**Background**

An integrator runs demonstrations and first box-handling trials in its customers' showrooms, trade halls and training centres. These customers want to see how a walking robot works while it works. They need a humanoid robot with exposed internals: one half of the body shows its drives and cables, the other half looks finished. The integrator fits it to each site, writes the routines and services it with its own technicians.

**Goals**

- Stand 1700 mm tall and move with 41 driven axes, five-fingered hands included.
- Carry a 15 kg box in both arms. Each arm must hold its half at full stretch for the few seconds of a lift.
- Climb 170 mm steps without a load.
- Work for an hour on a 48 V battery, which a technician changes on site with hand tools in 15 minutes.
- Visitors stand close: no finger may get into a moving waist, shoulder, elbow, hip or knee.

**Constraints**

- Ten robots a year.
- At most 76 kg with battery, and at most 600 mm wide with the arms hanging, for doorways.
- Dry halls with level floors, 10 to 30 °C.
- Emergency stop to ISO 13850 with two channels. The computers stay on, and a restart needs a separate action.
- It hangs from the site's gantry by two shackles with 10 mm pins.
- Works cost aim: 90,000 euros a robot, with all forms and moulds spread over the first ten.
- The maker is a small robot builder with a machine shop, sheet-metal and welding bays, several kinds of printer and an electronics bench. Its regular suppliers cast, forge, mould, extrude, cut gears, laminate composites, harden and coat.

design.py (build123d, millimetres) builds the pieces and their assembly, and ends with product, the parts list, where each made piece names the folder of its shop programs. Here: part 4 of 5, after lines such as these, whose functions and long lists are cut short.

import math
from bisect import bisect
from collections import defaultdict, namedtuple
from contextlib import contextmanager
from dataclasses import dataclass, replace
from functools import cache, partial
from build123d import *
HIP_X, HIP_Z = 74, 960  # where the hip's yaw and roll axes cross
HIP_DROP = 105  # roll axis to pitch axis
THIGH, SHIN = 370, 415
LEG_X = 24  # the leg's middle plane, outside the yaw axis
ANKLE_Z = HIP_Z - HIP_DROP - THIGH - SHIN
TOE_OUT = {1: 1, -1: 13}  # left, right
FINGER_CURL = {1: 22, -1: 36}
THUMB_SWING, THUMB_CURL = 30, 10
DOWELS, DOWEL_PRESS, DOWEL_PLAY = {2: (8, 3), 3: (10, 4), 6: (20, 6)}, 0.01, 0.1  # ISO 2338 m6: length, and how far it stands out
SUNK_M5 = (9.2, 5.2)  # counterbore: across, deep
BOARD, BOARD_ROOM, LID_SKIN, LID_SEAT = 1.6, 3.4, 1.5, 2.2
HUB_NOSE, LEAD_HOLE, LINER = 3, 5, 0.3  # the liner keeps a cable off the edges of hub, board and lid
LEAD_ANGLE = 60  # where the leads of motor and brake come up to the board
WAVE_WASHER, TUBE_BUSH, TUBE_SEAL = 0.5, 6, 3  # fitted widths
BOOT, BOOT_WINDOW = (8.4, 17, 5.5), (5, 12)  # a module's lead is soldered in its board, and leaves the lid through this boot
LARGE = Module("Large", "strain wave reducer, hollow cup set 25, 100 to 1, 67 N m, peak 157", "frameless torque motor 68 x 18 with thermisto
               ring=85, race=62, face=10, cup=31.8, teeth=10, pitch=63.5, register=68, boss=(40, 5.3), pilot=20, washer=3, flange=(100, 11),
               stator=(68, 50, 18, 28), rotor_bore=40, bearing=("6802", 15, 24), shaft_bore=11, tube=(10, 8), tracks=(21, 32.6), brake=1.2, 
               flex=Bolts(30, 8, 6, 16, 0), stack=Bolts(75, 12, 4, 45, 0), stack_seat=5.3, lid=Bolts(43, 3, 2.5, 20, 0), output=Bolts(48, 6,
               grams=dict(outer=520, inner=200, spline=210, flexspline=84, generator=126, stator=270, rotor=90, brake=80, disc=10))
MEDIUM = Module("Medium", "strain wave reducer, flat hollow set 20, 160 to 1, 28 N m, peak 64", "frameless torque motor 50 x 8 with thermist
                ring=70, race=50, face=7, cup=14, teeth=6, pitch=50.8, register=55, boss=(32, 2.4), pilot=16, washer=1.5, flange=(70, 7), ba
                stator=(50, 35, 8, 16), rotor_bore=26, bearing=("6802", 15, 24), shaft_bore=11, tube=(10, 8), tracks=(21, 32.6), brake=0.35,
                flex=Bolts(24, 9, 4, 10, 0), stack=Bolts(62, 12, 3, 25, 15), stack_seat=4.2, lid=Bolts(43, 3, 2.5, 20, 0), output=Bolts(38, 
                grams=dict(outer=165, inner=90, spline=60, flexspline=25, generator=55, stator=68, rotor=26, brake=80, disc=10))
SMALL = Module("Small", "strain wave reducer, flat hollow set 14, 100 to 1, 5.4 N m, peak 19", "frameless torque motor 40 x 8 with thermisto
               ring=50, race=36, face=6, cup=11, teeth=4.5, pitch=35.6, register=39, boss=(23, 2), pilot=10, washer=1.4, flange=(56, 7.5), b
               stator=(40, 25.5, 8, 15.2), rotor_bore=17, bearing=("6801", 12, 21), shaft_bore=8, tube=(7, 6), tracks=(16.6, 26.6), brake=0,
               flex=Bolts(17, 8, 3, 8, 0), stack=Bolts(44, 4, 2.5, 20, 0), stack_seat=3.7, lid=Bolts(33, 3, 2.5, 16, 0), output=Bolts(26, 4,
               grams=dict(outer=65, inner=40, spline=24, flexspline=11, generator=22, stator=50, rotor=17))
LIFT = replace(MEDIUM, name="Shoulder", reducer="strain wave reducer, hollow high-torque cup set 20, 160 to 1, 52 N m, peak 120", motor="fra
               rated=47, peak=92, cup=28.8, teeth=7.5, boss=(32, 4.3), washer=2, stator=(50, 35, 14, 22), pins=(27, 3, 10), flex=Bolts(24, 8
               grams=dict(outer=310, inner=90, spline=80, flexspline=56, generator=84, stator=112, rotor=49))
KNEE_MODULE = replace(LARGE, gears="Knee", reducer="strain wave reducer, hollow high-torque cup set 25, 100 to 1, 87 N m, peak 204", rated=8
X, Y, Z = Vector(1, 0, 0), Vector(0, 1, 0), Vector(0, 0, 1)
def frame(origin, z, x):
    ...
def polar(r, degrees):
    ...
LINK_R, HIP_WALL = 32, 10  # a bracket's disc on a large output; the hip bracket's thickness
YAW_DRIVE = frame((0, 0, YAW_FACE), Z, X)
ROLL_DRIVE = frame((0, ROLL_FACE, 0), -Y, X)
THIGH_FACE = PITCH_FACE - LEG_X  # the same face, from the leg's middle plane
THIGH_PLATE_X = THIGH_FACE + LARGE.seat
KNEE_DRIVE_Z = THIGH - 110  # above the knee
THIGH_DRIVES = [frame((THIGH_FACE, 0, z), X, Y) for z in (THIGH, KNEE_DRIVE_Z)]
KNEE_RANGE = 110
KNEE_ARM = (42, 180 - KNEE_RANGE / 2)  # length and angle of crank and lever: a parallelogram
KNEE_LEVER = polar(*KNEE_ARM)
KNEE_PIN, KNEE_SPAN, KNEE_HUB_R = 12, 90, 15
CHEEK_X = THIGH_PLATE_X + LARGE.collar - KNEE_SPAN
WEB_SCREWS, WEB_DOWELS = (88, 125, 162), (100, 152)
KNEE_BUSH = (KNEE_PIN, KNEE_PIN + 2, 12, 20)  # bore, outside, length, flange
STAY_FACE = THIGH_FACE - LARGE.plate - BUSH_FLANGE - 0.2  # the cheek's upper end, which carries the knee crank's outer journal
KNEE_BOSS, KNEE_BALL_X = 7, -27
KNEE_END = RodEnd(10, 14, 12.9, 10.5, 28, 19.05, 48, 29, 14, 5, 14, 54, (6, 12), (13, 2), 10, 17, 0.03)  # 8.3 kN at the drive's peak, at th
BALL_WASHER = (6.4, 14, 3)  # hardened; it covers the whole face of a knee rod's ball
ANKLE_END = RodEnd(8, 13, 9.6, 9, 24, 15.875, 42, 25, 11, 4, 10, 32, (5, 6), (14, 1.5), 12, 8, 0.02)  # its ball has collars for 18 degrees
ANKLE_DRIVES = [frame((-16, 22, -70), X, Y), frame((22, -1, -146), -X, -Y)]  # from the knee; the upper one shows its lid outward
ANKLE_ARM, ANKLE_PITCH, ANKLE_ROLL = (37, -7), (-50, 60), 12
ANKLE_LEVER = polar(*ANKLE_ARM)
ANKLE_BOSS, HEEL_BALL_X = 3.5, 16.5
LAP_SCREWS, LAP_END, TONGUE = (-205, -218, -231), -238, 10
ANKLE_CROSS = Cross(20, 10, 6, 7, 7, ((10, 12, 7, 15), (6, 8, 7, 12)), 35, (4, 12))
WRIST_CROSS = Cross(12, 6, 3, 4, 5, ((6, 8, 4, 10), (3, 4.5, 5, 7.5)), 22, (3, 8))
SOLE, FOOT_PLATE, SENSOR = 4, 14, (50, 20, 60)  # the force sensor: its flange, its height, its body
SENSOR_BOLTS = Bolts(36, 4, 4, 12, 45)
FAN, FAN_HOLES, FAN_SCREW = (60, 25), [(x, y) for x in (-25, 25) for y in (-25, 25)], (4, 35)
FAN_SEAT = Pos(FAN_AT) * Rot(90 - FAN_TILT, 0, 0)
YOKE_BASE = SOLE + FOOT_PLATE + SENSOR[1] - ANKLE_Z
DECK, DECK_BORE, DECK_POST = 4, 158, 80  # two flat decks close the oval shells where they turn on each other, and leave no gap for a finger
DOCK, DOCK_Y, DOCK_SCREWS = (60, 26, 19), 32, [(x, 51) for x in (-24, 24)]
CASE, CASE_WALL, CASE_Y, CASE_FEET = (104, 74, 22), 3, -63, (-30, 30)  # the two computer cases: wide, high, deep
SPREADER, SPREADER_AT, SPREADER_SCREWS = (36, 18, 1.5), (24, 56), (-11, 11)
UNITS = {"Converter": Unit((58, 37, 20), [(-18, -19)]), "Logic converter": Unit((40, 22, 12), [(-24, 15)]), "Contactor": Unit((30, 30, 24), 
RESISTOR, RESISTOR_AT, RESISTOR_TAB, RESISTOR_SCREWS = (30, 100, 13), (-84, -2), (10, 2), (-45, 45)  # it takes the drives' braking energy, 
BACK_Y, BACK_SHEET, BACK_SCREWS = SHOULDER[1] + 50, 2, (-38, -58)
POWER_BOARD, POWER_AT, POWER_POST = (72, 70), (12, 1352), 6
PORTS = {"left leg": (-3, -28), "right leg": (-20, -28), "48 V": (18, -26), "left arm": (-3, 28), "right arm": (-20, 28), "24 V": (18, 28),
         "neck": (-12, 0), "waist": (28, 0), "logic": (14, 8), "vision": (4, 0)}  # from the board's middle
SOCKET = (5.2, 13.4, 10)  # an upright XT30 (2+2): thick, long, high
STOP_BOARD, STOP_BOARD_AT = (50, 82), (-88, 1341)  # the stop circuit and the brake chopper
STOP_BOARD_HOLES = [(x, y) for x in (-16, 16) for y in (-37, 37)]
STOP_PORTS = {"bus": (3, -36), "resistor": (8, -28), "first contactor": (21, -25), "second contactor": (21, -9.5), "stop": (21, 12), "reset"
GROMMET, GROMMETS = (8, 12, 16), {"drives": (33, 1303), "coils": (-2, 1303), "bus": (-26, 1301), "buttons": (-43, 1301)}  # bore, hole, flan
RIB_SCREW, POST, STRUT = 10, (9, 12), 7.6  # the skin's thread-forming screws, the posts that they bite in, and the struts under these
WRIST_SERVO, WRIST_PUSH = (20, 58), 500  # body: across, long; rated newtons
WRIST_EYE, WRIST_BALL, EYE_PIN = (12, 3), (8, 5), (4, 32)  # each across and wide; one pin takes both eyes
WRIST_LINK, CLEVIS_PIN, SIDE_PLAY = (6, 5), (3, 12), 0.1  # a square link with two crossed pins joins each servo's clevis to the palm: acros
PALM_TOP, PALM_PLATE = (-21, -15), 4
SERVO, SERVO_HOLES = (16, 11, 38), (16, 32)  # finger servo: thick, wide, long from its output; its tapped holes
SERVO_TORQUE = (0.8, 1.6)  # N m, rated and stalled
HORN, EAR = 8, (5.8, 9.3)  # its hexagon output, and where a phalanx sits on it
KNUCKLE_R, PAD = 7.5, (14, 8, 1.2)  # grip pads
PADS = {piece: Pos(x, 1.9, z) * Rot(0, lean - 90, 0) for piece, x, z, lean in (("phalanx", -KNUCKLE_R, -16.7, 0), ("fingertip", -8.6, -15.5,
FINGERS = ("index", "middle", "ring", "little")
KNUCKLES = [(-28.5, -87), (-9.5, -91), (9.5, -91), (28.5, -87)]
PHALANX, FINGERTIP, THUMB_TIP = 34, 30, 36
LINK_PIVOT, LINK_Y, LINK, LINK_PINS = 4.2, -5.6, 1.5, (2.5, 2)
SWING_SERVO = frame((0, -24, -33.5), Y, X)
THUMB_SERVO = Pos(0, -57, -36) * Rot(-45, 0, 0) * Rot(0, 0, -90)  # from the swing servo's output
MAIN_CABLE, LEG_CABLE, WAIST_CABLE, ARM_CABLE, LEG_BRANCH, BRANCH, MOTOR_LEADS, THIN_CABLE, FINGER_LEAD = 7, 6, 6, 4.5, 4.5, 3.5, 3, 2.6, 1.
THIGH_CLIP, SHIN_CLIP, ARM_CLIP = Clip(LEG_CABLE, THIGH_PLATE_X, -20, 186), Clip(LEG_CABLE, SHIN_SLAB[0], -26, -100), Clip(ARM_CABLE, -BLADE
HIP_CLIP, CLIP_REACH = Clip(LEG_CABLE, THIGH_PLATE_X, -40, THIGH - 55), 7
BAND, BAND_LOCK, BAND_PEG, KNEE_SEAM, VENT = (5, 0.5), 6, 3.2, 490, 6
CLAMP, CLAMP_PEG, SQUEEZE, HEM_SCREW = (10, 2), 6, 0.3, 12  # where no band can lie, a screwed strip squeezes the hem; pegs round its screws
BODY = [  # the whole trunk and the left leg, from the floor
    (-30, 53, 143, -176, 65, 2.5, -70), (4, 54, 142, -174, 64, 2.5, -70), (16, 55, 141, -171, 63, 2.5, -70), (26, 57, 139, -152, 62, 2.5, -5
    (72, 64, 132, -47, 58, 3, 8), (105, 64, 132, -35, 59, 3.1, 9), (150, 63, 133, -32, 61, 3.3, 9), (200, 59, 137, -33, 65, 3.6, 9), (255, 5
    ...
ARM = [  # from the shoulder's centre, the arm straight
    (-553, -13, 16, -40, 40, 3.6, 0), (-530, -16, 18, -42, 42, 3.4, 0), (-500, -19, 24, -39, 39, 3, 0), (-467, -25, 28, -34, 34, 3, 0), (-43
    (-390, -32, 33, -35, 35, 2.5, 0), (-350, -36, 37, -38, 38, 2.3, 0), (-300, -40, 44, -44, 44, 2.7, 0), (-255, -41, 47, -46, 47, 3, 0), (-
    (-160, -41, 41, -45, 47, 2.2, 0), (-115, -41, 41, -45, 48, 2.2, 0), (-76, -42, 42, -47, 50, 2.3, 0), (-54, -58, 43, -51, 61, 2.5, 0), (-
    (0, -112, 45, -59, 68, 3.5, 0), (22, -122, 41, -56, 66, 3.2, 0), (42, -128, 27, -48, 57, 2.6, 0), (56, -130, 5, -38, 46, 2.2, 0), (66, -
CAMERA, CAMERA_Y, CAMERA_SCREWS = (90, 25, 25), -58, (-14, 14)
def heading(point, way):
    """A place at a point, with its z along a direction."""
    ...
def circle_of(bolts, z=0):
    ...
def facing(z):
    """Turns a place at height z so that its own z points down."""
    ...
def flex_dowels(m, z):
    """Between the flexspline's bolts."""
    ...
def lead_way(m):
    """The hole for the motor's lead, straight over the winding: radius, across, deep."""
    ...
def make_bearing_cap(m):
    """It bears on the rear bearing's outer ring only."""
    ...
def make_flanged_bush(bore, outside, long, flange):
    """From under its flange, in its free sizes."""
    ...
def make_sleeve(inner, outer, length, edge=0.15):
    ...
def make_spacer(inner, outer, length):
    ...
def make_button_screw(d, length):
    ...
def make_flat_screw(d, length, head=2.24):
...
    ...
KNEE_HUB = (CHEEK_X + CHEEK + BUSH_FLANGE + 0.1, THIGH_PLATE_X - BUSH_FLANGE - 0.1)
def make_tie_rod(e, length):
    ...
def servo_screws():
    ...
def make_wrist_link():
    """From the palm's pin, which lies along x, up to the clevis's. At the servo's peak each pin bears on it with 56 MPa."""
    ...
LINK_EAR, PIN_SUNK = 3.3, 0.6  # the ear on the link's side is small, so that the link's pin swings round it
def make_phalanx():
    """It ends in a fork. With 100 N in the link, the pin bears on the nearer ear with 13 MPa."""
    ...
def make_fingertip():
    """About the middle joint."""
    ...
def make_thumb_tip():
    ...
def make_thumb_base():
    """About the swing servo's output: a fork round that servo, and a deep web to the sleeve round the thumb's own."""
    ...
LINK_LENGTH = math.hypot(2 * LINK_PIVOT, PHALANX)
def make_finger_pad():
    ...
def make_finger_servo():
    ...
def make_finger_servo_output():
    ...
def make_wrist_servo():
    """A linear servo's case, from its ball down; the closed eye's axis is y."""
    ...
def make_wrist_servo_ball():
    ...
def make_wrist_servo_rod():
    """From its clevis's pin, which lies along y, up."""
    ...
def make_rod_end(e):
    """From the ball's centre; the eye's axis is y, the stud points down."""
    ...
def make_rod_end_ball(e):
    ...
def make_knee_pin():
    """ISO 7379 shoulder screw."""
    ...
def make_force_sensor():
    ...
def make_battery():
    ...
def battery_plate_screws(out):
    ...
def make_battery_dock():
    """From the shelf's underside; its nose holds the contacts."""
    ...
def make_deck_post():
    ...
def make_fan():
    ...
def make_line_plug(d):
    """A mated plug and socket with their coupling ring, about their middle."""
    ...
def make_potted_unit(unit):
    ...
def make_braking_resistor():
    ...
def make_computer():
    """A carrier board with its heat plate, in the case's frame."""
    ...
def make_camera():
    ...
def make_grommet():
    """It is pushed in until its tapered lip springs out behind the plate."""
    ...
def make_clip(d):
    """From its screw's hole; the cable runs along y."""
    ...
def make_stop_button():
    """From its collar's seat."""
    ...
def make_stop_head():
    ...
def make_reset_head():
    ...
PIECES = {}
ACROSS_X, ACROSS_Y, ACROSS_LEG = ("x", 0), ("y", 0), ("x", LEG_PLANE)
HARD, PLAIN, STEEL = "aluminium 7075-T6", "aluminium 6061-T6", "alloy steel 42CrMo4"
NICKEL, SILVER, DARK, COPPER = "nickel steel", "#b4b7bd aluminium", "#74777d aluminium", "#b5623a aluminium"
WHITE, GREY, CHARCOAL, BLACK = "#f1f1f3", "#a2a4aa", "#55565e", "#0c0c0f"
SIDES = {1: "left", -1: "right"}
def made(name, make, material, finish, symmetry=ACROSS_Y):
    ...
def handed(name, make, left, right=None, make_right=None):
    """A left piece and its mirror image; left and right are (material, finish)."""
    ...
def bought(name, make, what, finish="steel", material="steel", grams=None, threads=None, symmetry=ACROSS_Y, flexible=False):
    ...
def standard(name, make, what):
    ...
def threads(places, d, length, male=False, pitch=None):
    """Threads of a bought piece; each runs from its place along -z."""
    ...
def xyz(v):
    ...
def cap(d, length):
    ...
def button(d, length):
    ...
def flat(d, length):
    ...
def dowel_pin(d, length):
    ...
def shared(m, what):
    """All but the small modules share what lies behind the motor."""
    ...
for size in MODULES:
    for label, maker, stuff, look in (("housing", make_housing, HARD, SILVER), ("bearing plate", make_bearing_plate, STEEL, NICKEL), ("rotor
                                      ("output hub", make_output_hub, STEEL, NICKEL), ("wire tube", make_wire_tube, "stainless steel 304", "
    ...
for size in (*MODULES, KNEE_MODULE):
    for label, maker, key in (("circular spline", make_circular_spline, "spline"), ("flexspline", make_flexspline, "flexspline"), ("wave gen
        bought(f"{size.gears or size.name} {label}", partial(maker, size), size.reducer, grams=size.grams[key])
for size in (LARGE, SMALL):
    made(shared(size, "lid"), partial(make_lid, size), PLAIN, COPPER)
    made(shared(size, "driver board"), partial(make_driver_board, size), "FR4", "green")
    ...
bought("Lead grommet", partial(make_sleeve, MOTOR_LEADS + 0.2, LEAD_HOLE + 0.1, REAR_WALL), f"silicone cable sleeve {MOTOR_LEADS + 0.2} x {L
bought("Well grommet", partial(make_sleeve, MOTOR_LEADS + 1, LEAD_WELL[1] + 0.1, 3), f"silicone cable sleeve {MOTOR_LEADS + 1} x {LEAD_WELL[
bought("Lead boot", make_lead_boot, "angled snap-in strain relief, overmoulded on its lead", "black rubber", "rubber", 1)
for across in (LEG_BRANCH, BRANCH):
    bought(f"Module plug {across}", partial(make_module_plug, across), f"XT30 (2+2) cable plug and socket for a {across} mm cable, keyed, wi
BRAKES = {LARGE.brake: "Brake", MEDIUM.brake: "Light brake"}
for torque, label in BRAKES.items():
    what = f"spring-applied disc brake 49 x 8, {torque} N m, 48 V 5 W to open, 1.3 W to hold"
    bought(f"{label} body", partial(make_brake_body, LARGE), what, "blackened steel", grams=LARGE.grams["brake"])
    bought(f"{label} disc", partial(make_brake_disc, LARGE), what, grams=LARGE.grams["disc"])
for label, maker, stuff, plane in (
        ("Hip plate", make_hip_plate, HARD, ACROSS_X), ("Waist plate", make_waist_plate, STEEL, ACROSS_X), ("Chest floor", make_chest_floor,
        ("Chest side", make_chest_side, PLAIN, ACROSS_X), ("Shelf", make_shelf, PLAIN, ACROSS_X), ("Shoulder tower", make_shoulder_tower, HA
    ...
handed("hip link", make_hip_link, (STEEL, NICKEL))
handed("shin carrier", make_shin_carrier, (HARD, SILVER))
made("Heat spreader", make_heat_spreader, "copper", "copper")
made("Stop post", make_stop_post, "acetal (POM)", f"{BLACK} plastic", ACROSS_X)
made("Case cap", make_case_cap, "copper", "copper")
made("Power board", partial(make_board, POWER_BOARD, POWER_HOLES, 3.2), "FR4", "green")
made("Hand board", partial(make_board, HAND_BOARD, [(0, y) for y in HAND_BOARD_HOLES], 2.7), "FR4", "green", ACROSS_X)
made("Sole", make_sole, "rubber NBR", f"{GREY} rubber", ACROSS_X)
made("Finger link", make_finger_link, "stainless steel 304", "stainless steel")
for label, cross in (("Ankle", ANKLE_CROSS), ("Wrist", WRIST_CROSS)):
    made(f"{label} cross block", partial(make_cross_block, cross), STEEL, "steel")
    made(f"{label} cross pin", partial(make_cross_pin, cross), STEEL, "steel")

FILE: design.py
# the rods: each runs from a crank's ball to its lever's, both from the knee
KNEE_ROD = (Vector(THIGH_FACE - LARGE.plate - KNEE_BOSS - KNEE_END.width / 2, KNEE_LEVER[0], KNEE_DRIVE_Z + KNEE_LEVER[1]), Vector(KNEE_BALL_X, *KNEE_LEVER))
ANKLE_RODS = [(d.position + Vector(way * (MEDIUM.plate + ANKLE_BOSS + ANKLE_END.width / 2), *ANKLE_LEVER), Vector(way * HEEL_BALL_X, *ANKLE_LEVER) - Z * SHIN) for d, way in zip(ANKLE_DRIVES, (-1, 1))]
RODS = {"Knee rod": (KNEE_END, KNEE_ROD), "Long ankle rod": (ANKLE_END, ANKLE_RODS[0]), "Short ankle rod": (ANKLE_END, ANKLE_RODS[1])}


def rod_length(name):
    e, (a, b) = RODS[name]
    return round((b - a).length - 2 * (e.reach - 2 * e.d))


for label, (eye, _) in RODS.items():
    made(label, partial(make_tie_rod, eye, rod_length(label)), STEEL, NICKEL)
for eye in (KNEE_END, ANKLE_END):
    label = f"rod end M{eye.d}, male, ISO 12240-4 series K{', ball with collars' * (eye is ANKLE_END)}, {eye.kn} kN"
    bought(f"Rod end M{eye.d}", partial(make_rod_end, eye), label, grams=0.7 * eye.grams, threads=threads([Pos(0, 0, eye.thread - eye.reach)], eye.d, eye.thread, True))
    bought(f"Rod end ball M{eye.d}", partial(make_rod_end_ball, eye), label, grams=0.3 * eye.grams)
    standard(f"Thin nut M{eye.d}", partial(make_nut, eye.d, eye.nut), f"ISO4035 M{eye.d}")
    made(f"Crank pin {eye.d}", partial(make_crank_pin, eye), STEEL, "steel")
made("Heel pin", make_heel_pin, STEEL, "steel")
bought("Ball washer", partial(make_sleeve, *BALL_WASHER, 0.3), "hardened washer {} x {} x {}".format(*BALL_WASHER), "blackened steel")

# printed pieces
NYLON, NYLON_WHITE = ("PA12", f"{GREY} plastic"), ("PA12", f"{WHITE} plastic")
for label, maker, plane in (("Head rib", make_head_rib, ACROSS_X), ("Jaw", make_jaw, ACROSS_X), ("Foot rib", make_foot_rib, ACROSS_LEG),
                            ("Front shin rib", partial(make_shin_rib, 0), ACROSS_LEG), ("Back shin rib", partial(make_shin_rib, 1), ACROSS_LEG),
                            ("Front waist rib", partial(make_waist_rib, 0), ACROSS_X), ("Back waist rib", partial(make_waist_rib, 1), ACROSS_X)):
    made(label, maker, *NYLON, plane)
for label, maker in (("upper thigh rib", partial(make_thigh_rib, "upper")), ("lower thigh rib", partial(make_thigh_rib, "lower")), ("chest rib", make_chest_rib),
                     ("collar rib", make_collar_rib), ("shoulder rib", make_shoulder_rib)):
    handed(label, maker, NYLON)
made("Left phalanx", make_phalanx, *NYLON_WHITE, ACROSS_X)
for label, maker in (("fingertip", make_fingertip), ("thumb tip", make_thumb_tip), ("thumb base", make_thumb_base)):
    handed(label, maker, NYLON_WHITE)
made("Skull", make_skull, "PA12", f"{WHITE} paint")

# the skin: clear on the left, white and grey on the right
CLEAR, OPAQUE, HALVES = ("PETG", "clear"), ("ABS", f"{WHITE} plastic"), ("front", "back")
for rear, half in enumerate(HALVES):
    for label, maker in (("thigh", make_thigh_shell), ("shin", make_shin_shell), ("waist", make_waist_shell)):
        handed(f"{half} {label} shell", partial(maker, rear), CLEAR, OPAQUE)
    handed(f"{half} chest shell", partial(make_chest_shell, rear), CLEAR, OPAQUE, partial(make_chest_shell, rear, rear))
handed("foot shell", make_foot_shell, CLEAR, NYLON_WHITE)
for label, maker in (("shoulder cuff", make_shoulder_cuff), ("arm cuff", make_arm_cuff), ("forearm cuff", make_forearm_cuff)):
    handed(label, maker, CLEAR, ("PA12", f"{CHARCOAL} plastic"))
made("Face", make_face, *CLEAR)
made("Visor", partial(make_visor, 0), "acrylic", f"{BLACK} plastic")
made("Head band", partial(make_visor, 1), "acrylic", f"{BLACK} plastic")
made("Visor rim", partial(make_visor_rim, 0), "acrylic", f"{BLACK} plastic")
made("Head band rim", partial(make_visor_rim, 1), "acrylic", f"{BLACK} plastic")
made("Waist deck", make_waist_deck, "PC", "clear", ACROSS_X)
made("Chest partition", make_chest_partition, *OPAQUE)
handed("hip gaiter", partial(make_gaiter, hip_gaiter, 1), ("silicone", "clear"), ("silicone", f"{WHITE} plastic"), partial(make_gaiter, hip_gaiter, -1))
for label, form, look in (("knee gaiter", knee_gaiter, WHITE), ("ankle gaiter", ankle_gaiter, WHITE), ("shoulder gaiter", shoulder_gaiter, CHARCOAL),
                          ("elbow gaiter", elbow_gaiter, CHARCOAL), ("glove", glove, WHITE)):
    handed(label, partial(make_gaiter, form), ("silicone", "clear"), ("silicone", f"{look} plastic"))
made("Small bearing cap", partial(make_bearing_cap, SMALL), "stainless steel 304", "stainless steel")
made("Wrist link", make_wrist_link, "phosphor bronze", "bronze")
made("Right phalanx", lambda: mirrored(make_phalanx()), *NYLON_WHITE, ACROSS_X)
for rear, half in enumerate(HALVES):
    handed(f"{half} ankle clamp", partial(make_ankle_clamp, rear), CLEAR, NYLON_WHITE)
handed("shoulder clamp", make_shoulder_clamp, NYLON_WHITE, ("PA12", f"{CHARCOAL} plastic"))
made("Glove clamp", make_glove_clamp, *NYLON_WHITE)
made("Stop board", partial(make_board, STOP_BOARD, STOP_BOARD_HOLES, 3.2), "FR4", "green")
made("Case cover", make_case_cover, "aluminium 5052-H32", SILVER)
HEM_BAND = "nylon band clamp {} x {} with flat lock".format(*BAND)
bought("Waist band", partial(make_hem_band, "waist"), f"{HEM_BAND}, cut to length", "clear", "nylon", flexible=True)
for label in list(HEMS)[1:]:
    what, look = f"{HEM_BAND}{' and mounting peg' * (label not in UNPEGGED)}, cut to length", CHARCOAL if HEMS[label][0] is ARM and label != "glove" else WHITE
    bought(f"Left {label} band", partial(make_hem_band, label), what, "clear", "nylon", symmetry=ACROSS_X, flexible=True)
    bought(f"Right {label} band", lambda hem=label: mirrored(make_hem_band(hem)), what, f"{look} plastic", "nylon", symmetry=ACROSS_X, flexible=True)

# bought units
bought("Finger pad", make_finger_pad, "self-adhesive silicone grip pad {} x {} x {}".format(*PAD), f"{WHITE} rubber", "silicone")
FINGER_SERVO = "geared micro servo with self-locking worm stage, serial bus, 24 V 5 W, {} N m, stall {}".format(*SERVO_TORQUE)
bought("Finger servo", make_finger_servo, FINGER_SERVO, "dark grey paint", "aluminium", 26, symmetry=ACROSS_X,
       threads=threads([heading((SERVO[0] / 2, 0, z), X) for z in SERVO_HOLES], 2, SERVO[0]) + threads([heading((x * LINK_PIVOT, -SERVO[1] / 2, LINK_PIVOT), -Y) for x in (-1, 1)], 2, 7))
bought("Finger servo output", make_finger_servo_output, FINGER_SERVO, grams=2, threads=threads([heading((0, EAR[1] - 0.1, 0), Y)], 2, 6.9), symmetry=ACROSS_X)
LINEAR_SERVO = f"linear servo actuator with roller screw, spring-applied brake, ball eye and clevis, serial bus, 24 V 40 W, 36 stroke, {WRIST_PUSH} N, peak {2 * WRIST_PUSH}"
bought("Wrist servo", make_wrist_servo, LINEAR_SERVO, "dark grey paint", "aluminium", 95)
bought("Wrist servo rod", make_wrist_servo_rod, LINEAR_SERVO, grams=15)
bought("Wrist servo ball", make_wrist_servo_ball, LINEAR_SERVO, grams=1.3)
for size in (EYE_PIN, CLEVIS_PIN):
    bought("Hard dowel {}x{}".format(*size), partial(make_dowel, *size), "hardened dowel pin {} m6 x {}, steel, ISO 8734".format(*size))
bought("Force sensor", make_force_sensor, "six-axis force sensor 60 x 20, 24 V 1 W, 3000 N, 130 N m, CAN", DARK, "aluminium", 170, threads(circle_of(SENSOR_BOLTS, SENSOR[1]), 4, SENSOR[1]))
bought("Battery", make_battery, "lithium battery pack 48 V 19 Ah with protection board, thermistors, soft start, main switch, charge socket, and outputs fused at 40 A and 10 A", f"{GREY} paint", "aluminium", 5200,
       threads(battery_plate_screws(0), 3, 8))
bought("Battery dock", make_battery_dock, "blind-mate battery connector, touch-proof, 60 A, with auxiliary contacts", "black plastic", "plastic", 45, threads([Pos(x, y, 0) for x, y in DOCK_SCREWS], 3, 8))
for (label, unit), what, mass in zip(UNITS.items(), ("DC converter 48 V to 24 V, 480 W, bidirectional, with input fuse, short-circuit proof", "DC converter 48 V to 24 V, 60 W, short-circuit proof",
                                                     "sealed contactor 48 V 50 A, coil 24 V 2 W, with a make contact and a mirror contact"), (130, 30, 90)):
    bought(label, partial(make_potted_unit, unit), what, "black plastic", "plastic", mass, threads(unit_screws(unit), 3, 8))
bought("Braking resistor", make_braking_resistor, "flat braking resistor in an aluminium case {1} x {0} x {2}, with leads, 2.2 ohm, 100 W, 1500 W for 1 s".format(*RESISTOR), SILVER, "aluminium", 85)
bought("Fan", make_fan, "axial fan {0} x {0} x {1}, 24 V 2.4 W, 38 m3/h".format(*FAN), "black plastic", "plastic", 55)
bought("Fan screw", partial(make_button_screw, *FAN_SCREW), "pan head thread-forming screw {} x {}".format(*FAN_SCREW), "stainless steel", grams=3.3, threads=threads([Pos()], *FAN_SCREW, True, -1.5))
bought("Deck post", make_deck_post, f"hexagon standoff M4 x {DECK_POST}, male and female, 7 across flats", NICKEL, "steel", threads=threads([Pos()], 4, 8, True) + threads([Pos(0, 0, DECK_POST)], 4, 10))
for label, what in (("Vision computer", "embedded vision computer 24 V 15 W, with fan, radio and single-pair Ethernet"), ("Motion computer", "embedded motion controller 24 V 8 W, with fan, inertial unit, five CAN ports and single-pair Ethernet")):
    bought(label, make_computer, what, "dark grey paint", "aluminium", 160, threads([heading((SPREADER_AT[0] + x, CASE_WALL - CASE[2], SPREADER_AT[1]), -Y) for x in SPREADER_SCREWS], 3, 8))
bought("Camera", make_camera, "stereo depth camera 90 x 25 x 25, USB, 5 V 2 W", "dark grey paint", "aluminium", 75, threads([Pos(x, 0, 0) * facing(0) for x in CAMERA_SCREWS], 3, 8))
STOP_SWITCH = "emergency stop switch 16 mm, latching, two break contacts, 24 V 3 A"
bought("Stop switch", make_stop_button, STOP_SWITCH, "yellow plastic", "plastic", 14, threads([Pos()], 16, 10, True, 1))
bought("Stop button", make_stop_head, STOP_SWITCH, "red plastic", "plastic", 6)
RESET_SWITCH = "push button switch 16 mm, spring return, one changeover contact, 24 V 3 A"
bought("Reset switch", make_stop_button, RESET_SWITCH, "black plastic", "plastic", 12, threads([Pos()], 16, 10, True, 1))
bought("Reset button", make_reset_head, RESET_SWITCH, "blue plastic", "plastic", 1)
FLANGED_BUSH = "flanged plain bearing {} x {} x {}, flange {}, bronze with PTFE"
bought("Knee bush", partial(make_flanged_bush, *KNEE_BUSH), FLANGED_BUSH.format(*KNEE_BUSH), "bronze", "bronze", 5)
bought("Knee pin", make_knee_pin, f"shoulder screw ISO 7379 {KNEE_PIN} x {KNEE_SPAN}, M10", "blackened steel", grams=85, threads=threads([Pos(0, 0, -KNEE_SPAN)], 10, 16, True))
standard("Lock nut M10", partial(make_nut, 10, 11.4), "ISO7040 M10")
standard("Nut M3", partial(make_nut, 3, 2.4), "ISO4032 M3")
for bush in ANKLE_CROSS.bushes + WRIST_CROSS.bushes:
    bought(f"Bush {bush[0]}x{bush[2]}", partial(make_flanged_bush, *bush), FLANGED_BUSH.format(*bush), "bronze", "bronze")
for cross in (ANKLE_CROSS, WRIST_CROSS):
    bought(f"Cross dowel {cross.small}", partial(make_dowel, cross.small, cross.dowel), f"hardened and ground pin {cross.small} h6 x {cross.dowel}, steel")
    standard(f"Set screw M{cross.lock[0]}", partial(make_set_screw, *cross.lock), "ISO4026 M{}x{}".format(*cross.lock))
for across in (LEG_CABLE, ARM_CABLE):
    bought(f"Cable clip {across}", partial(make_clip, across), f"P-clip {across} mm, nylon, M3", "black plastic", "plastic", 0.5)
    bought(f"Line plug {across}", partial(make_line_plug, across), f"keyed in-line plug and socket for a {across} mm cable, with crimp contacts that clip in after threading", "black plastic", "plastic", across)
bought("Grommet", make_grommet, f"push-in rubber grommet for a {GROMMET[1]} mm hole, {GROMMET[1]} x {GROMMET[0]}, {BACK_SHEET} mm panel", "black rubber", "rubber", 1)
bought("Power board spacer", partial(make_spacer, 3.2, 6, POWER_POST), f"spacer 3.2 x 6 x {POWER_POST}", "brass", "brass")
for label, size in (("Skin", RIB_SCREW), ("Hem", HEM_SCREW)):
    bought(f"{label} screw", partial(make_flat_screw, 3, size, 2), f"countersunk thread-forming screw 3 x {size}", "stainless steel", grams=0.5, threads=threads([Pos(0, 0, -1.5)], 3, size - 1.5, True, -1.1))
bought("Post screw", partial(make_button_screw, 3, RIB_SCREW), f"pan head thread-forming screw 3 x {RIB_SCREW}", "stainless steel", grams=0.6, threads=threads([Pos()], 3, RIB_SCREW, True, -1.1))
bought("Servo screw", partial(make_flat_screw, 2, 8, 1.9), "countersunk screw ISO 7046 M2 x 8", "stainless steel", grams=0.2, threads=threads([Pos(0, 0, -0.9)], 2, 7.1, True))
bought("Horn screw", partial(make_headed_pin, 2, 5, 9, 0.8), "servo horn screw M2 x 5, wafer head", "stainless steel", grams=0.5, threads=threads([Pos()], 2, 5, True))
bought("Link screw", make_link_screw, "shoulder screw 2.5 x 1.7, M2", "stainless steel", grams=0.3, threads=threads([Pos(0, 0, -1.7)], 2, 5.3, True))
bought("Link pin", partial(make_headed_pin, 2, 10, 4, 1.2), "grooved pin with head 2 x 10", "stainless steel", grams=0.3)
for label, size in (("Finger", 14), ("Thumb", 12)):
    bought(f"{label} pin", partial(make_headed_pin, 3, size, 5, 1), f"grooved pin with head 3 x {size}", "stainless steel", grams=0.8)


# ================================================================ putting it together
places, bodies = defaultdict(list), defaultdict(list, pelvis=[])
joins, joints, loops, couples, drives, tools, slings, cables, order = ([] for _ in range(9))
TRUNK = ("pelvis", "chest", "neck", "head")
Drive = namedtuple("Drive", "m place out fixed moving motor")


def way_of(place, local=Z):
    return (place * Pos(local)).position - place.position

class Side:
    """Places pieces, and notes the steps in which they go in. All is given as for the left side; the right side gets the mirror image."""
    steps = [order]

    def __init__(self, sign=1, word=""):
        self.sign, self.word = sign, word

    def named(self, name):
        return name if name in TRUNK else f"{self.word} {name}".strip()

    def own(self, piece):
        return piece if piece in PIECES else f"{SIDES[self.sign].title()} {piece}"

    def point(self, v):
        return xyz((self.sign * v.X, v.Y, v.Z))

    def axis(self, v):
        return xyz((v.X, self.sign * v.Y, self.sign * v.Z))

    def place(self, piece, body, place):
        piece = self.own(piece)
        if self.sign < 0:
            plane, middle = PIECES[piece].symmetry
            p = Plane(place * Pos(middle, 0, 0))
            place = frame(self.point(p.origin), self.point(p.z_dir), self.point(-p.x_dir if plane == "x" else p.x_dir)) * Pos(-middle, 0, 0)
        places[piece].append(place)
        bodies[self.named(body)].append(f"{piece}-{len(places[piece])}")
        return bodies[self.named(body)][-1]

    def step(self, copies, way=None, travel=120):
        self.steps[-1].append({"put": copies, **({"from": self.point(way.normalized()), "travel": travel} if way else {})})
        return copies

    def put(self, piece, body, place, way=None, travel=120, **held):
        """One copy; held names its joins, as glue=other or press=other."""
        copy, = self.step([self.place(piece, body, place)], way, travel)
        joins.extend([copy, other, kind] for kind, other in held.items())
        return copy

    def step_along(self, copies, *moves):
        """They go round a corner; the moves lead from their place outward."""
        self.steps[-1].append({"put": copies, "path": [self.point(move) for move in moves]})
        return copies

    def put_along(self, piece, body, place, *moves, **held):
        copy, = self.step_along([self.place(piece, body, place)], *moves)
        joins.extend([copy, other, kind] for kind, other in held.items())
        return copy

    def screws(self, piece, body, spots, travel=50):
        """Each comes along its own axis."""
        by_way = defaultdict(list)
        for spot_ in spots:
            by_way[tuple(round(c, 5) for c in way_of(spot_))].append(self.place(piece, body, spot_))
        return [copy for way, copies in by_way.items() for copy in self.step(copies, Vector(way), travel)]

    def dowels(self, d, body, spots, seat):
        """Each is pressed in along -z of its place."""
        long, out = DOWELS[d]
        for mouth in spots:
            self.put(dowel_pin(d, long), body, mouth * Pos(0, 0, out - long), way_of(mouth), long, press=seat)

    def pin(self, size, body, middle, axis, fork):
        """A hardened dowel, pressed through a fork."""
        self.put("Hard dowel {}x{}".format(*size), body, middle * heading(axis * -size[1] / 2, axis), way_of(middle, axis), size[1] + 3, press=fork)

    @contextmanager
    def group(self, name, way=None, travel=120, further=None):
        """What is built aside first, and then goes in as one; further is a second move, round a corner."""
        self.steps.append([])
        yield
        order.append({"group": self.named(name), "steps": self.steps.pop()})
        if further:
            self.step_along([f"@{self.named(name)}"], way * travel, further)
        else:
            self.step([f"@{self.named(name)}"], way, travel)

    def joint(self, name, on, moves, place, axis, span=None, kind="hinge", **more):
        way = (self.point if kind == "slide" else self.axis)(way_of(place, axis))
        joints.append({"name": self.named(name), "type": kind, "on": self.named(on), "moves": self.named(moves), "at": self.point(place.position), "axis": way, **({"range": span} if span else {}), **more})

    def loop(self, a, b, place, axis, **more):
        loops.append({"between": [self.named(a), self.named(b)], "at": self.point(place.position), "axis": self.axis(way_of(place, axis)), **more})

    def drive(self, joint, by, rated, peak, speed, brake=True, beside=None):
        drives.append({"joint": self.named(joint), "by": by, "rated": rated, "peak": peak, "speed": speed, "brake": brake, **({"with": self.named(beside)} if beside else {})})

    def sling(self, piece, place, a, b):
        """A gaiter, stretched open and pulled along the limb."""
        copy = self.place(piece, a, place)
        self.steps[-1].append({"put": [copy], "in_place": "opened"})
        slings.append([copy, self.named(a), self.named(b)])
        return copy

    def band(self, piece, body, place, *gaiters):
        copy = self.place(piece, body, place)
        self.steps[-1].append({"put": [copy], "in_place": "wound"})
        joins.extend([copy, gaiter, "clamp"] for gaiter in gaiters)

    def cable(self, d, *legs, finish="black rubber"):
        """Each leg is a body, a frame and corners in that frame. The corners are rounded to three diameters."""
        corners = [(self.named(body), (place * Pos(p)).position) for body, place, *points in legs for p in points]
        runs = [b - a for (_, a), (_, b) in zip(corners, corners[1:])]
        reach = [0, *(3 * d * math.tan(math.radians(u.get_angle(v)) / 2) for u, v in zip(runs, runs[1:])), 0]
        through, straights = [], []
        for k, run in enumerate(runs):
            way, fit = run.normalized(), min(1, 0.98 * run.length / max(reach[k] + reach[k + 1], 1))
            straights.append((corners[k][1] + way * reach[k] * fit, corners[k + 1][1] - way * reach[k + 1] * fit))
            through += [[body, self.point(end), self.point(way)] for (body, _), end in zip(corners[k:], straights[-1])]
        cables.append({"d": d, "finish": finish, "through": through})
        return straights

    def branch(self, d, across, way, place, face, *corners, out=None):
        """From a splice in a limb's cable to a module's boot, which it enters along y or -y. 
        The module's plug lies in its longest straight run, with its broad face to one side; it is brought in from there, or from out."""
        boot = d.place * Pos(d.m.boot_x, way * BOOT[1] / 2, d.m.length + BOOT[2] / 2)
        straights = self.cable(across, (d.fixed, place, *corners), (d.fixed, boot, (0, 3 * across * way, 0), (0, 0, 0)))
        a, b = max(straights, key=lambda ends: (ends[1] - ends[0]).length)
        plug = frame((a + b) / 2, b - a, way_of(place, face).cross(b - a))
        self.put_along(f"Module plug {across}", d.fixed, plug, out or way_of(plug, Y) * 10)

    def line_plug(self, d, body, place, a, b, *moves):
        """Halfway between two corners of a cable. The section before it is threaded through its module with bare contacts."""
        self.put_along(f"Line plug {d}", body, place * heading((Vector(a) + Vector(b)) / 2, Vector(b) - Vector(a)), *(way_of(place, move) for move in moves))

    def skin_screws(self, body, place, rows, fixings):
        self.screws("Skin screw", body, [place * screw_seat(rows, z, a) for z, a, _ in fixings], 15)

    def hem_clamp(self, piece, body, place, way, rows, fixings, lay=Location()):
        self.put(piece, body, place, way, 60)
        self.screws("Hem screw", body, [place * lay * spot(rows, z, a, CLAMP_OUT) for z, a, _ in fixings], 15)

    def module(self, m, name, place, fixed, moving, axis, span=None, turn=0, backward=False, way=None):
        """A joint module with its hinge. Its housing is on the fixed body; backward: that body is the one further out. The axis is +Z or -Z of the place."""
        out, back, rotor, size, gears = place * Rot(0, 0, turn), way_of(place), f"{name} rotor", m.name, m.gears or m.name
        lead, pads = (polar(r, self.sign * LEAD_ANGLE) for r in (lead_way(m)[0], m.lead_r))  # a module is not mirrored
        clock = polar(m.mount.circle / 2, self.sign * m.clock)

        def at(z):
            return place * Pos(0, 0, z)

        def bearing(z, side):
            return self.step([self.place(shared(m, "bearing inner"), rotor, at(z)), self.place(shared(m, "bearing outer"), fixed, at(z))], side, 70)

        with self.group(f"{name} module", way):
            housing = self.put(f"{size} housing", fixed, place)
            self.put("Well grommet" if m.stepped else "Lead grommet", fixed, place * Pos(*lead, m.wall), -back, 40, press=housing)
            self.dowels(m.dowel, fixed, [place * Pos(*clock, m.seat)], housing)
            rear = bearing(m.rear_bearing, back)
            stator = self.put(f"{size} stator", fixed, place, -back, 45, glue=housing)
            with self.group(f"{name} shaft", -back, 60):
                shaft = self.put(f"{size} rotor shaft", rotor, place)
                self.put(shared(m, "tube bush"), rotor, at(m.shaft_end - TUBE_BUSH), back, 10, press=shaft)
                magnets = self.put(f"{size} rotor", rotor, place, -back, 50, glue=shaft)
                front = bearing(m.front_bearing, -back)
            like = MEDIUM if m is LIFT else m
            self.put(shared(m, "wave washer"), fixed, at(m.front_bearing - WAVE_WASHER), -back, 25)
            self.put(f"{like.name} bearing plate", fixed, at(m.spline_end - like.spline_end), -back, 25)
            joins.extend([[rear[0], shaft, "press"], [front[0], shaft, "press"], [rear[1], housing, "press"]])
            generator = self.put(f"{gears} wave generator", rotor, place, -back, 15, glue=shaft)
            self.put(f"{gears} circular spline", fixed, place, -back, 15)
            with self.group(f"{name} output", -back, 90):
                output, _ = self.step([self.place(f"{size} output ring", moving, out), self.place(f"{size} outer ring", fixed, place)])
                for p in flex_dowels(m, m.face + m.boss[1] - 0.2 - m.pins[2]):
                    self.put(dowel_pin(*m.pins[1:]), moving, out * p, back, 35, press=output)
                cup = self.put(f"{gears} flexspline", moving, out, back, 35)
                hub = self.put(f"{size} output hub", moving, out, back, 50)
                self.screws(cap(m.flex.d, m.flex.length), moving, [out * p for p in circle_of(m.flex, m.face + m.boss[1] + m.washer)])
                tube = self.put(f"{size} wire tube", moving, out, back, 45, glue=hub)
                self.put(shared(m, "tube seal"), moving, out * Pos(0, 0, m.shaft_start), back, m.length, press=tube)
            self.screws(cap(m.stack.d, m.stack.length), fixed, [place * p * facing(m.stack_seat) for p in circle_of(m.stack)], 60)
            if m.brake:
                self.step([self.place(f"{BRAKES[m.brake]} {part}", body, at(m.wall_end)) for part, body in (("body", fixed), ("disc", rotor))], back, 20)
            else:
                self.put(f"{size} bearing cap", fixed, at(m.wall_end), back, 20)
            self.put(shared(m, "motor encoder ring"), rotor, at(m.board), back, 15, glue=shaft)
            self.put(shared(m, "output encoder ring"), moving, out * Pos(0, 0, m.board), back, 15, glue=tube)
            self.screws(shared(m, "board spacer"), fixed, [place * p for p in circle_of(m.lid, m.board - m.spacer)], 15)
            self.put(shared(m, "driver board"), fixed, at(m.board), back, 10)
            lid = self.put(shared(m, "lid"), fixed, at(m.housing_end), back, 10)
            self.screws(cap(m.lid.d, m.lid.length), fixed, [place * p for p in circle_of(m.lid, m.board + BOARD + LID_SEAT)], 25)
            self.put("Lead boot", fixed, place * Pos(m.boot_x, 0, m.length), back, 4, snap=lid)
            self.put(f"{size} cable liner", moving, out * Pos(0, 0, -HUB_NOSE - 0.5), -back, m.length + 10, glue=tube)
        self.joint(name, *((moving, fixed) if backward else (fixed, moving)), place, axis, span)
        self.joint(rotor, fixed, rotor, place, axis)
        couples.append({"follows": self.named(rotor), "drive": self.named(name), "ratio": m.ratio if backward else -m.ratio, "between": [generator, cup], "unit": True})
        self.cable(MOTOR_LEADS, (fixed, place, (*lead, m.wall - 1), (*lead, m.wall + 3.5), (*pads, m.board)), finish="red plastic")
        if span:
            self.drive(name, [stator, magnets], m.rated, m.peak, m.speed, bool(m.brake))
        return Drive(m, place, out, fixed, moving, [stator, magnets])

    def bolt_housing(self, d, thick=None, length=None):
        length = length or d.m.mount.length
        self.screws(cap(d.m.mount.d, length), d.fixed, [d.place * p for p in circle_of(d.m.mount, d.m.seat + (thick or d.m.collar))], length + 2)

    def bolt_output(self, d, screw=None, sunk=0):
        self.screws(screw or cap(d.m.output.d, d.m.output.length), d.moving, [d.out * p * facing(sunk - d.m.plate) for p in circle_of(d.m.output)], 22)

    def crank_pin(self, e, body, ball, way, lever):
        """For the ball at this place; it points along way."""
        self.put(f"Crank pin {e.d}", body, ball * heading(way * -e.width / 2, way), -way_of(ball, way), 45, press=lever)

    def clip(self, c, body, place):
        """Screws a P-clip to a link, and returns two points of the cable that it holds, the upper one first."""
        out = math.copysign(1, c.y)
        seat = place * frame((c.face, c.y, c.z), -X, Y * out)
        self.put(f"Cable clip {c.d}", body, seat, way_of(seat), 10)
        self.screws(cap(3, 8), body, [seat * Pos(0, 0, 2)], 12)
        return [(c.face - c.d / 2 - 1, c.y + out * CLIP_REACH, c.z + z) for z in (12, -12)]

    def rod(self, name, knee, crank, lever, way):
        """A tie rod with its two rod ends and lock nuts. Its length is set by half turns of a rod end."""
        (e, ends), body, long = RODS[name], name.lower(), rod_length(name)
        run = (ends[1] - ends[0]).normalized()
        start = ((ends[1] - ends[0]).length - long) / 2
        eyes = [knee * frame(p, z, X.cross(z)) for p, z in zip(ends, (-run, run))]
        with self.group(body, way_of(knee, way), 40):
            self.put(name, body, eyes[0] * facing(-start))
            for eye_, p, holder in zip(eyes, ends, (crank, lever)):
                with self.group(f"{body} end at the {holder}", way_of(eye_), 25):
                    self.step([self.place(f"Rod end M{e.d}", body, eye_), self.place(f"Rod end ball M{e.d}", holder, knee * heading(p, way))])
                    self.put(f"Thin nut M{e.d}", body, eye_ * Pos(0, 0, -start), -way_of(eye_), 25)
        for p, holder in zip(ends, (crank, lever)):
            seat = knee * heading(p + way * e.width / 2, way)
            if e is KNEE_END:
                self.screws("Ball washer", holder, [seat], 10)
                seat *= Pos(0, 0, BALL_WASHER[2])
            self.screws(button(*e.screw), holder, [seat])
        self.joint(body, crank, body, eyes[0], Z, kind="ball")
        self.loop(body, lever, eyes[1], Z, type="ball")

    def bushes(self, c, which, body, place, axis, fork, mouth):
        """Two bushes, each brought in at the fork's mouth and pressed outward, up to its flange."""
        bore, _, long, _ = c.bushes[which]
        for way in (axis, -axis):
            self.put_along(f"Bush {bore}x{long}", body, place * heading(way * -c.gap / 2, way), way_of(place, way) * long, way_of(place, mouth) * 25, press=fork)

    def cross(self, c, name, place):
        """The block and its big pin, which lies along x."""
        self.put(f"{name} cross block", f"{name.lower()} cross", place, -way_of(place), 40)
        self.put(f"{name} cross pin", f"{name.lower()} cross", place * frame((0, 0, 0), X, -Z), way_of(place, X), 40)

    def dowel(self, c, name, place):
        self.put(f"Cross dowel {c.small}", f"{name.lower()} cross", place * heading(Y * c.dowel / 2, -Y), -way_of(place, Y), 40)
        self.screws(f"Set screw M{c.lock[0]}", f"{name.lower()} cross", [place * heading(X * (c.small / 2 + c.lock[1]), X)], 20)


WORLD = Location()
PORT_Y = BACK_Y + BACK_SHEET + POWER_POST + BOARD + SOCKET[2] + 1.4


def port(name, s=None):
    """Where a socket on the power board lets its cable out; for a limb, as seen from that side."""
    x, z = PORTS[f"{s.word} {name}" if s else name]
    return (s.sign if s else 1) * (POWER_AT[0] + x), PORT_Y, POWER_AT[1] + z


def stop_port(name):
    x, z = STOP_PORTS[name]
    return STOP_BOARD_AT[0] + x, PORT_Y, STOP_BOARD_AT[1] + z

def leg(s):
    """From the hip's yaw module down, built aside; returns that module."""
    toe, hip = TOE_OUT[s.sign], Pos(HIP_X, 0, HIP_Z)
    turned_hip, drawn = hip * Rot(0, 0, toe), toed_out(toe)
    knee = turned_hip * Pos(LEG_X, 0, -HIP_DROP - THIGH)
    ankle, outward, backward = knee * Pos(0, 0, -SHIN), way_of(knee, X), way_of(knee, Y)
    floor = ankle * Pos(0, 0, -ANKLE_Z)

    yaw = s.module(LARGE, "hip yaw", hip * YAW_DRIVE, "pelvis", "hip", Z, [-50 - toe, 60 - toe], toe)
    s.put("Hip bracket", "hip", turned_hip, -Z, 20)
    s.bolt_output(yaw)
    roll = s.module(LARGE, "hip roll", turned_hip * ROLL_DRIVE, "hip", "hip link", Z, [-45, 55], way=backward)
    s.bolt_housing(roll, HIP_WALL, 20)
    s.put("hip link", "hip link", turned_hip, backward, 20)
    s.bolt_output(roll)
    with s.group("thigh", outward):
        s.put("Thigh plate", "thigh", knee)
        pitch = s.module(LARGE, "hip pitch", knee * THIGH_DRIVES[0], "thigh", "hip link", -Z, [-25, 70], backward=True, way=-outward)
        bend = s.module(KNEE_MODULE, "knee crank", knee * THIGH_DRIVES[1], "thigh", "knee crank", Z, turn=KNEE_ARM[1] + 90, way=-outward)
        s.bolt_housing(pitch)
        s.bolt_housing(bend)
        with s.group("knee crank", -outward, 20):
            crank = s.put("Knee crank", "knee crank", bend.place * Rot(0, 0, KNEE_ARM[1]))
            s.crank_pin(KNEE_END, "knee crank", knee * Pos(KNEE_ROD[0]), -X, crank)
        s.bolt_output(bend, cap(5, 16), SUNK_M5[1])
        hip_clip, thigh_clip = (s.clip(clip, "thigh", knee) for clip in (HIP_CLIP, THIGH_CLIP))
        for which, (z, _, y) in THIGH_RIBS.items():
            with s.group(f"{which} thigh rib", *((backward, 14, outward * 80 + backward * 80) if which == "lower" else (outward, 90))):
                s.put(f"{which} thigh rib", "thigh", drawn)
                if which == "lower":
                    fan = knee * FAN_SEAT
                    s.put("Fan", "thigh", fan, way_of(fan), 10)
                    s.screws("Fan screw", "thigh", [fan * Pos(a, b, FAN[1]) for a, b in FAN_HOLES], 40)
            s.screws(cap(3, 14), "thigh", [drawn * heading((THIGH_RIB_X + 6, way * y, z), X) for way in (-1, 1)])
    s.bolt_output(pitch)

    with s.group("shin", -Z):
        carrier = s.put("shin carrier", "shin", knee)
        for x, way in zip(KNEE_HUB, (-X, X)):
            s.put("Knee bush", "shin", knee * heading((x, 0, 0), way), way_of(knee, way), 15, press=carrier)
        s.crank_pin(KNEE_END, "shin", knee * Pos(KNEE_ROD[1]), -X, carrier)
        shin_clip, cranks = s.clip(SHIN_CLIP, "shin", knee), []
        for which, seat, way, (ball, _) in zip(("upper", "lower"), ANKLE_DRIVES, (1, -1), ANKLE_RODS):
            cranks.append(s.module(MEDIUM, f"{which} ankle crank", knee * seat, "shin", f"{which} ankle crank", Z * way, turn=way * ANKLE_ARM[1] + 90 * (1 - way), way=-outward * way))
            s.bolt_housing(cranks[-1])
            with s.group(f"{which} ankle crank", -outward * way, 20):
                crank = s.put("Ankle crank", cranks[-1].moving, cranks[-1].out)
                s.crank_pin(ANKLE_END, cranks[-1].moving, knee * Pos(ball), -X * way, crank)
            s.bolt_output(cranks[-1], flat(4, 12))
        with s.group("shin spar", outward, 40):
            spar = s.put("Shin spar", "shin", ankle)
            s.bushes(ANKLE_CROSS, 0, "shin", ankle, X, spar, -Z)
        s.screws(cap(5, 20), "shin", [knee * heading((TONGUE / 2, 0, z), X) for z in LAP_SCREWS])
        for half, way in zip(HALVES, (-1, 1)):
            s.put(f"{half.title()} shin rib", "shin", drawn, backward * way, 30)
            s.screws(cap(3, 14), "shin", [drawn * heading((LEG_PLANE, way * (SPAR_DEPTH + 7), z), Y * way) for z in SHIN_RIB_SCREWS])
        s.cross(ANKLE_CROSS, "Ankle", ankle)
        with s.group("foot", -Z, 60):
            foot = s.put("Foot plate", "foot", floor * Pos(0, 0, SOLE))
            s.put("Force sensor", "foot", floor * Pos(0, 0, SOLE + FOOT_PLATE), Z, 20)
            s.screws(flat(4, 20), "foot", [floor * p * facing(SOLE) for p in circle_of(SENSOR_BOLTS)])
            with s.group("yoke", Z, 20):
                yoke = s.put("Ankle yoke", "foot", ankle)
                s.bushes(ANKLE_CROSS, 1, "foot", ankle, Y, yoke, Z)
                s.put("Heel pin", "foot", ankle * heading((0, *ANKLE_LEVER), X), -outward, 45, press=yoke)
            s.screws(cap(4, 12), "foot", [ankle * p for p in circle_of(SENSOR_BOLTS, YOKE_BASE + 6)])
            s.put("Foot rib", "foot", drawn, Z, 40)
            s.screws(cap(3, 12), "foot", [drawn * Pos(LEG_PLANE + x, FOOT_RIB_Y, FOOT_RIB_Z + 7) for x in FOOT_RIB_SCREWS])
            s.put("foot shell", "foot", drawn, Z)
            s.skin_screws("foot", drawn, BODY, FOOT_FIXINGS)
            s.put("Sole", "foot", floor, -Z, 10, glue=foot)
        s.dowel(ANKLE_CROSS, "Ankle", ankle)
        s.rod("Long ankle rod", knee, "upper ankle crank", "foot", -X)
        s.rod("Short ankle rod", knee, "lower ankle crank", "foot", X)
    s.rod("Knee rod", knee, "knee crank", "shin", -X)
    with s.group("thigh cheek", -outward):
        cheek = s.put("Thigh cheek", "thigh", knee)
        s.put("Knee bush", "thigh", knee * heading((STAY_FACE, 0, KNEE_DRIVE_Z), X), outward, 15, press=cheek)
        s.dowels(6, "thigh", [knee * heading((THIGH_PLATE_X, 0, z), X) for z in WEB_DOWELS], cheek)
    s.screws(cap(5, 25), "thigh", [knee * heading((THIGH_PLATE_X + LARGE.collar, 0, z), X) for z in WEB_SCREWS])
    s.screws("Knee pin", "thigh", [knee * heading((CHEEK_X, 0, 0), -X)], 100)
    s.screws("Lock nut M10", "thigh", [knee * heading((THIGH_PLATE_X + LARGE.collar, 0, 0), X)], 20)

    s.joint("knee", "thigh", "shin", knee, X, [0, KNEE_RANGE])
    s.joint("ankle pitch", "shin", "ankle cross", ankle, X, list(ANKLE_PITCH))
    s.joint("ankle roll", "ankle cross", "foot", ankle, Y, [-ANKLE_ROLL, ANKLE_ROLL])
    s.drive("knee", bend.motor, bend.m.rated, bend.m.peak, bend.m.speed)
    s.drive("ankle pitch", cranks[0].motor, 2 * MEDIUM.rated, 2 * MEDIUM.peak, MEDIUM.speed, beside="ankle roll")
    lever = HEEL_BALL_X / ANKLE_ARM[0]  # both cranks work together for pitch, and against each other for roll
    s.drive("ankle roll", cranks[1].motor, round(2 * lever * MEDIUM.rated), round(2 * lever * MEDIUM.peak), round(MEDIUM.speed / lever), beside="ankle pitch")

    plug = (0, -69, 0), (8, -69, -86)
    s.line_plug(LEG_CABLE, "hip link", turned_hip, *plug, Y * -12)
    s.cable(LEG_CABLE, ("chest", WORLD, port("leg", s), (13, PORT_Y, 1280), (13, 74, 1250), (13, 75, 1205), (13, 68, 1168)), ("pelvis", WORLD, (58, 52, 1168), (84, 0, 1170), (HIP_X, -45, 1170), (HIP_X, -45, 1143), (HIP_X, 0, 1143)),
            ("hip", turned_hip, (0, 0, 50.5), (0, 78, 50.5), (0, 78, 0)), ("hip link", turned_hip, *plug, (-46, -66, -86), (-46, 0, -86)),
            ("thigh", knee, (-66, 0, THIGH - 19), (-54, -50, 346), (23, -50, 346), *hip_clip),  # it crosses the hip's pitch on that joint's axis, so that the swing asks no length of it
            ("thigh", knee, (23, -58, 268), (23, -52, 228), *thigh_clip, (18, -22, 110), (18, -16, 68), (18, 18, 68), (18, 18, 24), (18, -26, 24)),  # this loop pays out as the knee bends
            ("shin", knee, (18, -40, -8), (-16, -45, -58), *shin_clip, (-20, -36, -160)))
    s.branch(yaw, LEG_BRANCH, 1, WORLD, X, (HIP_X, -34, 1144), (81, -23, 1141), (81, 19, 1139), (69, 25, 1136))
    s.branch(roll, LEG_BRANCH, 1, turned_hip, -X, (0, 36, 50), (-38, 8, 46), (-51, -52, 32), (-40, -61, 23))
    s.branch(pitch, LEG_BRANCH, -1, knee, -Y, (-8, -50, 346), (4, -58, 346), (55, -54, 338), (75, -30, 338))
    s.branch(bend, LEG_BRANCH, -1, knee, -Y, (23, -54, 284), (30, -57, 275), (46, -53, 241), (62, -32, 228), (68, -24, 230))
    s.branch(cranks[0], LEG_BRANCH, -1, knee, X, (13, -41, -17), (17, -37, -45), (47, -26, -90), (55, -17, -94))
    s.branch(cranks[1], LEG_BRANCH, 1, knee, -X - Y - Z, (-17, -44, -61), (-28, -32, -72), (-47, 16, -105))
    for colour, up in (("black", 0), ("red", FINGER_LEAD + 0.1)):
        s.cable(FINGER_LEAD, ("thigh", knee * Pos(0, 0, up), (22, -27, 168), (14, -14, 180), (10, 8, 180), (10, 17.3, 171)), finish=f"{colour} rubber")
    s.cable(THIN_CABLE, ("shin", knee, (-20, -36, -160), (-18, -16, -235), (-14, -14, -330), (-22, -8, -385), (-23, 10, -415)), ("foot", ankle, (-23, -10, -24), (-22, -36, -28), (-15, -40, -42), (-10.5, -28.1, -42)))

    for body, fixings in (("shin", SHIN_FIXINGS[0] + SHIN_FIXINGS[1]), ("thigh", THIGH_FIXINGS["upper"] + THIGH_FIXINGS["lower"])):
        for half, way in zip(HALVES, (-1, 1)):
            s.put(f"{half} {body} shell", body, drawn, backward * way)
        s.skin_screws(body, drawn, BODY, fixings)
    gaiter = s.sling("knee gaiter", drawn, "shin", "thigh")
    s.band("upper knee band", "thigh", drawn, gaiter)
    s.band("lower knee band", "shin", drawn, gaiter)
    gaiter = s.sling("ankle gaiter", drawn, "shin", "foot")
    s.band("ankle band", "shin", drawn, gaiter)
    for back, half in enumerate(HALVES):  # the instep slopes too much for a band
        s.hem_clamp(f"{half} ankle clamp", "foot", drawn, backward * (2 * back - 1), BODY, on_half(INSTEP_FIXINGS + FOOT_BOSSES, back))
    return yaw


def middle_joint(curl):
    """How far the fingertip has turned, from the four-bar link, when its knuckle is bent."""
    fixed, knuckle = Vector(-LINK_PIVOT, 0, LINK_PIVOT), Rot(0, curl, 0) * Pos(0, 0, -PHALANX)
    low, high = 0, 90
    for _ in range(40):
        turn = (low + high) / 2
        eye_ = (knuckle * Rot(0, turn, 0) * Pos(LINK_PIVOT, 0, LINK_PIVOT)).position
        low, high = (turn, high) if (eye_ - fixed).length < LINK_LENGTH else (low, turn)
    return knuckle * Rot(0, turn, 0), fixed, eye_


def servo(s, name, place, fixed, moving, angle, way=1):
    """A finger servo and its hinge; it is drawn turned by an angle of its 90 degrees."""
    case, horn = s.step([s.place("Finger servo", fixed, place), s.place("Finger servo output", moving, place * Rot(0, angle, 0))])
    s.joint(name, fixed, moving, place, Y, [-angle, 90 - angle])
    s.drive(name, [case, horn], *SERVO_TORQUE, 150, False)  # it has no brake: its worm holds
    return place * Rot(0, angle, 0)


def padded(s, piece, body, place, way):
    """A finger's piece with its grip pad."""
    with s.group(f"{body} with pad", way, 20):
        copy = s.put(piece, body, place)
        s.put("Finger pad", body, place * PADS[piece], way_of(place * PADS[piece]), 5, glue=copy)
    return copy


def hand(s, wrist):
    inward = -way_of(wrist, X)
    palm = s.put("Palm", "hand", wrist)
    s.bushes(WRIST_CROSS, 1, "hand", wrist, X, palm, Z)
    with s.group("thumb", inward, 40):
        swung = servo(s, "thumb swing", wrist * SWING_SERVO, "hand", "thumb base", THUMB_SWING)
        base = wrist * Pos(SWING_SERVO.position) * Rot(0, 0, -THUMB_SWING)
        s.put_along("thumb base", "thumb base", base, way_of(swung, Y) * (EAR[1] - EAR[0] + 0.1), way_of(base, -Y) * 25)
        s.screws("Horn screw", "thumb base", [swung * heading((0, EAR[1], 0), Y)], 8)
        with s.group("thumb tip", -way_of(base * THUMB_SERVO), 45):
            tip = servo(s, "thumb", base * THUMB_SERVO, "thumb base", "thumb tip", THUMB_CURL)
            padded(s, "thumb tip", "thumb tip", tip, way_of(tip, Y))
            s.screws("Horn screw", "thumb tip", [tip * heading((0, EAR[1], 0), Y)], 8)
        s.screws("Servo screw", "thumb base", [base * THUMB_SERVO * heading((SERVO[0] / 2 + 3, 0, z), X) for z in SERVO_HOLES], 10)
    middle, a, b = middle_joint(FINGER_CURL[s.sign])
    for name, (y, z) in zip((f"{finger} finger" for finger in FINGERS), KNUCKLES):
        knuckle = wrist * Pos(0, y, z)
        with s.group(name, inward, 40):
            bent = servo(s, name, knuckle, "hand", name, FINGER_CURL[s.sign])
            padded(s, "phalanx", name, bent, way_of(wrist, Y))
            s.screws("Horn screw", name, [bent * heading((0, EAR[1], 0), Y)], 8)
            tip = padded(s, "fingertip", f"{name} tip", knuckle * middle, way_of(knuckle * middle, X))
            s.put("Finger pin", f"{name} tip", knuckle * middle * heading((0, EAR[1] - PIN_SUNK, 0), Y), way_of(wrist, Y), 15, press=tip)
            s.put("Finger link", f"{name} link", knuckle * frame(a + Y * LINK_Y, -Y, b - a), -way_of(wrist, Y), 5)
            s.screws("Link screw", "hand", [knuckle * heading(a + Y * (LINK_Y - LINK - 0.1), -Y)], 10)
            s.put("Link pin", f"{name} tip", knuckle * heading(b + Y * (LINK_Y - LINK - 0.1), -Y), -way_of(wrist, Y), 12, press=tip)
        s.joint(f"{name} tip", name, f"{name} tip", knuckle * middle, Y)
        s.joint(f"{name} link", "hand", f"{name} link", knuckle * Pos(a + Y * (LINK_Y - LINK / 2)), Y)
        s.loop(f"{name} link", f"{name} tip", knuckle * Pos(b + Y * (LINK_Y - LINK / 2)), Y)
    s.screws("Servo screw", "hand", [wrist * heading((SERVO[0] / 2 + PALM_PLATE, y, z), X) for y, z in servo_screws()], 10)
    s.put("Thumb pin", "hand", wrist * Pos(0, SWING_SERVO.position.Y, PALM_TOP[1]), way_of(wrist), 15, press=palm)
    return palm
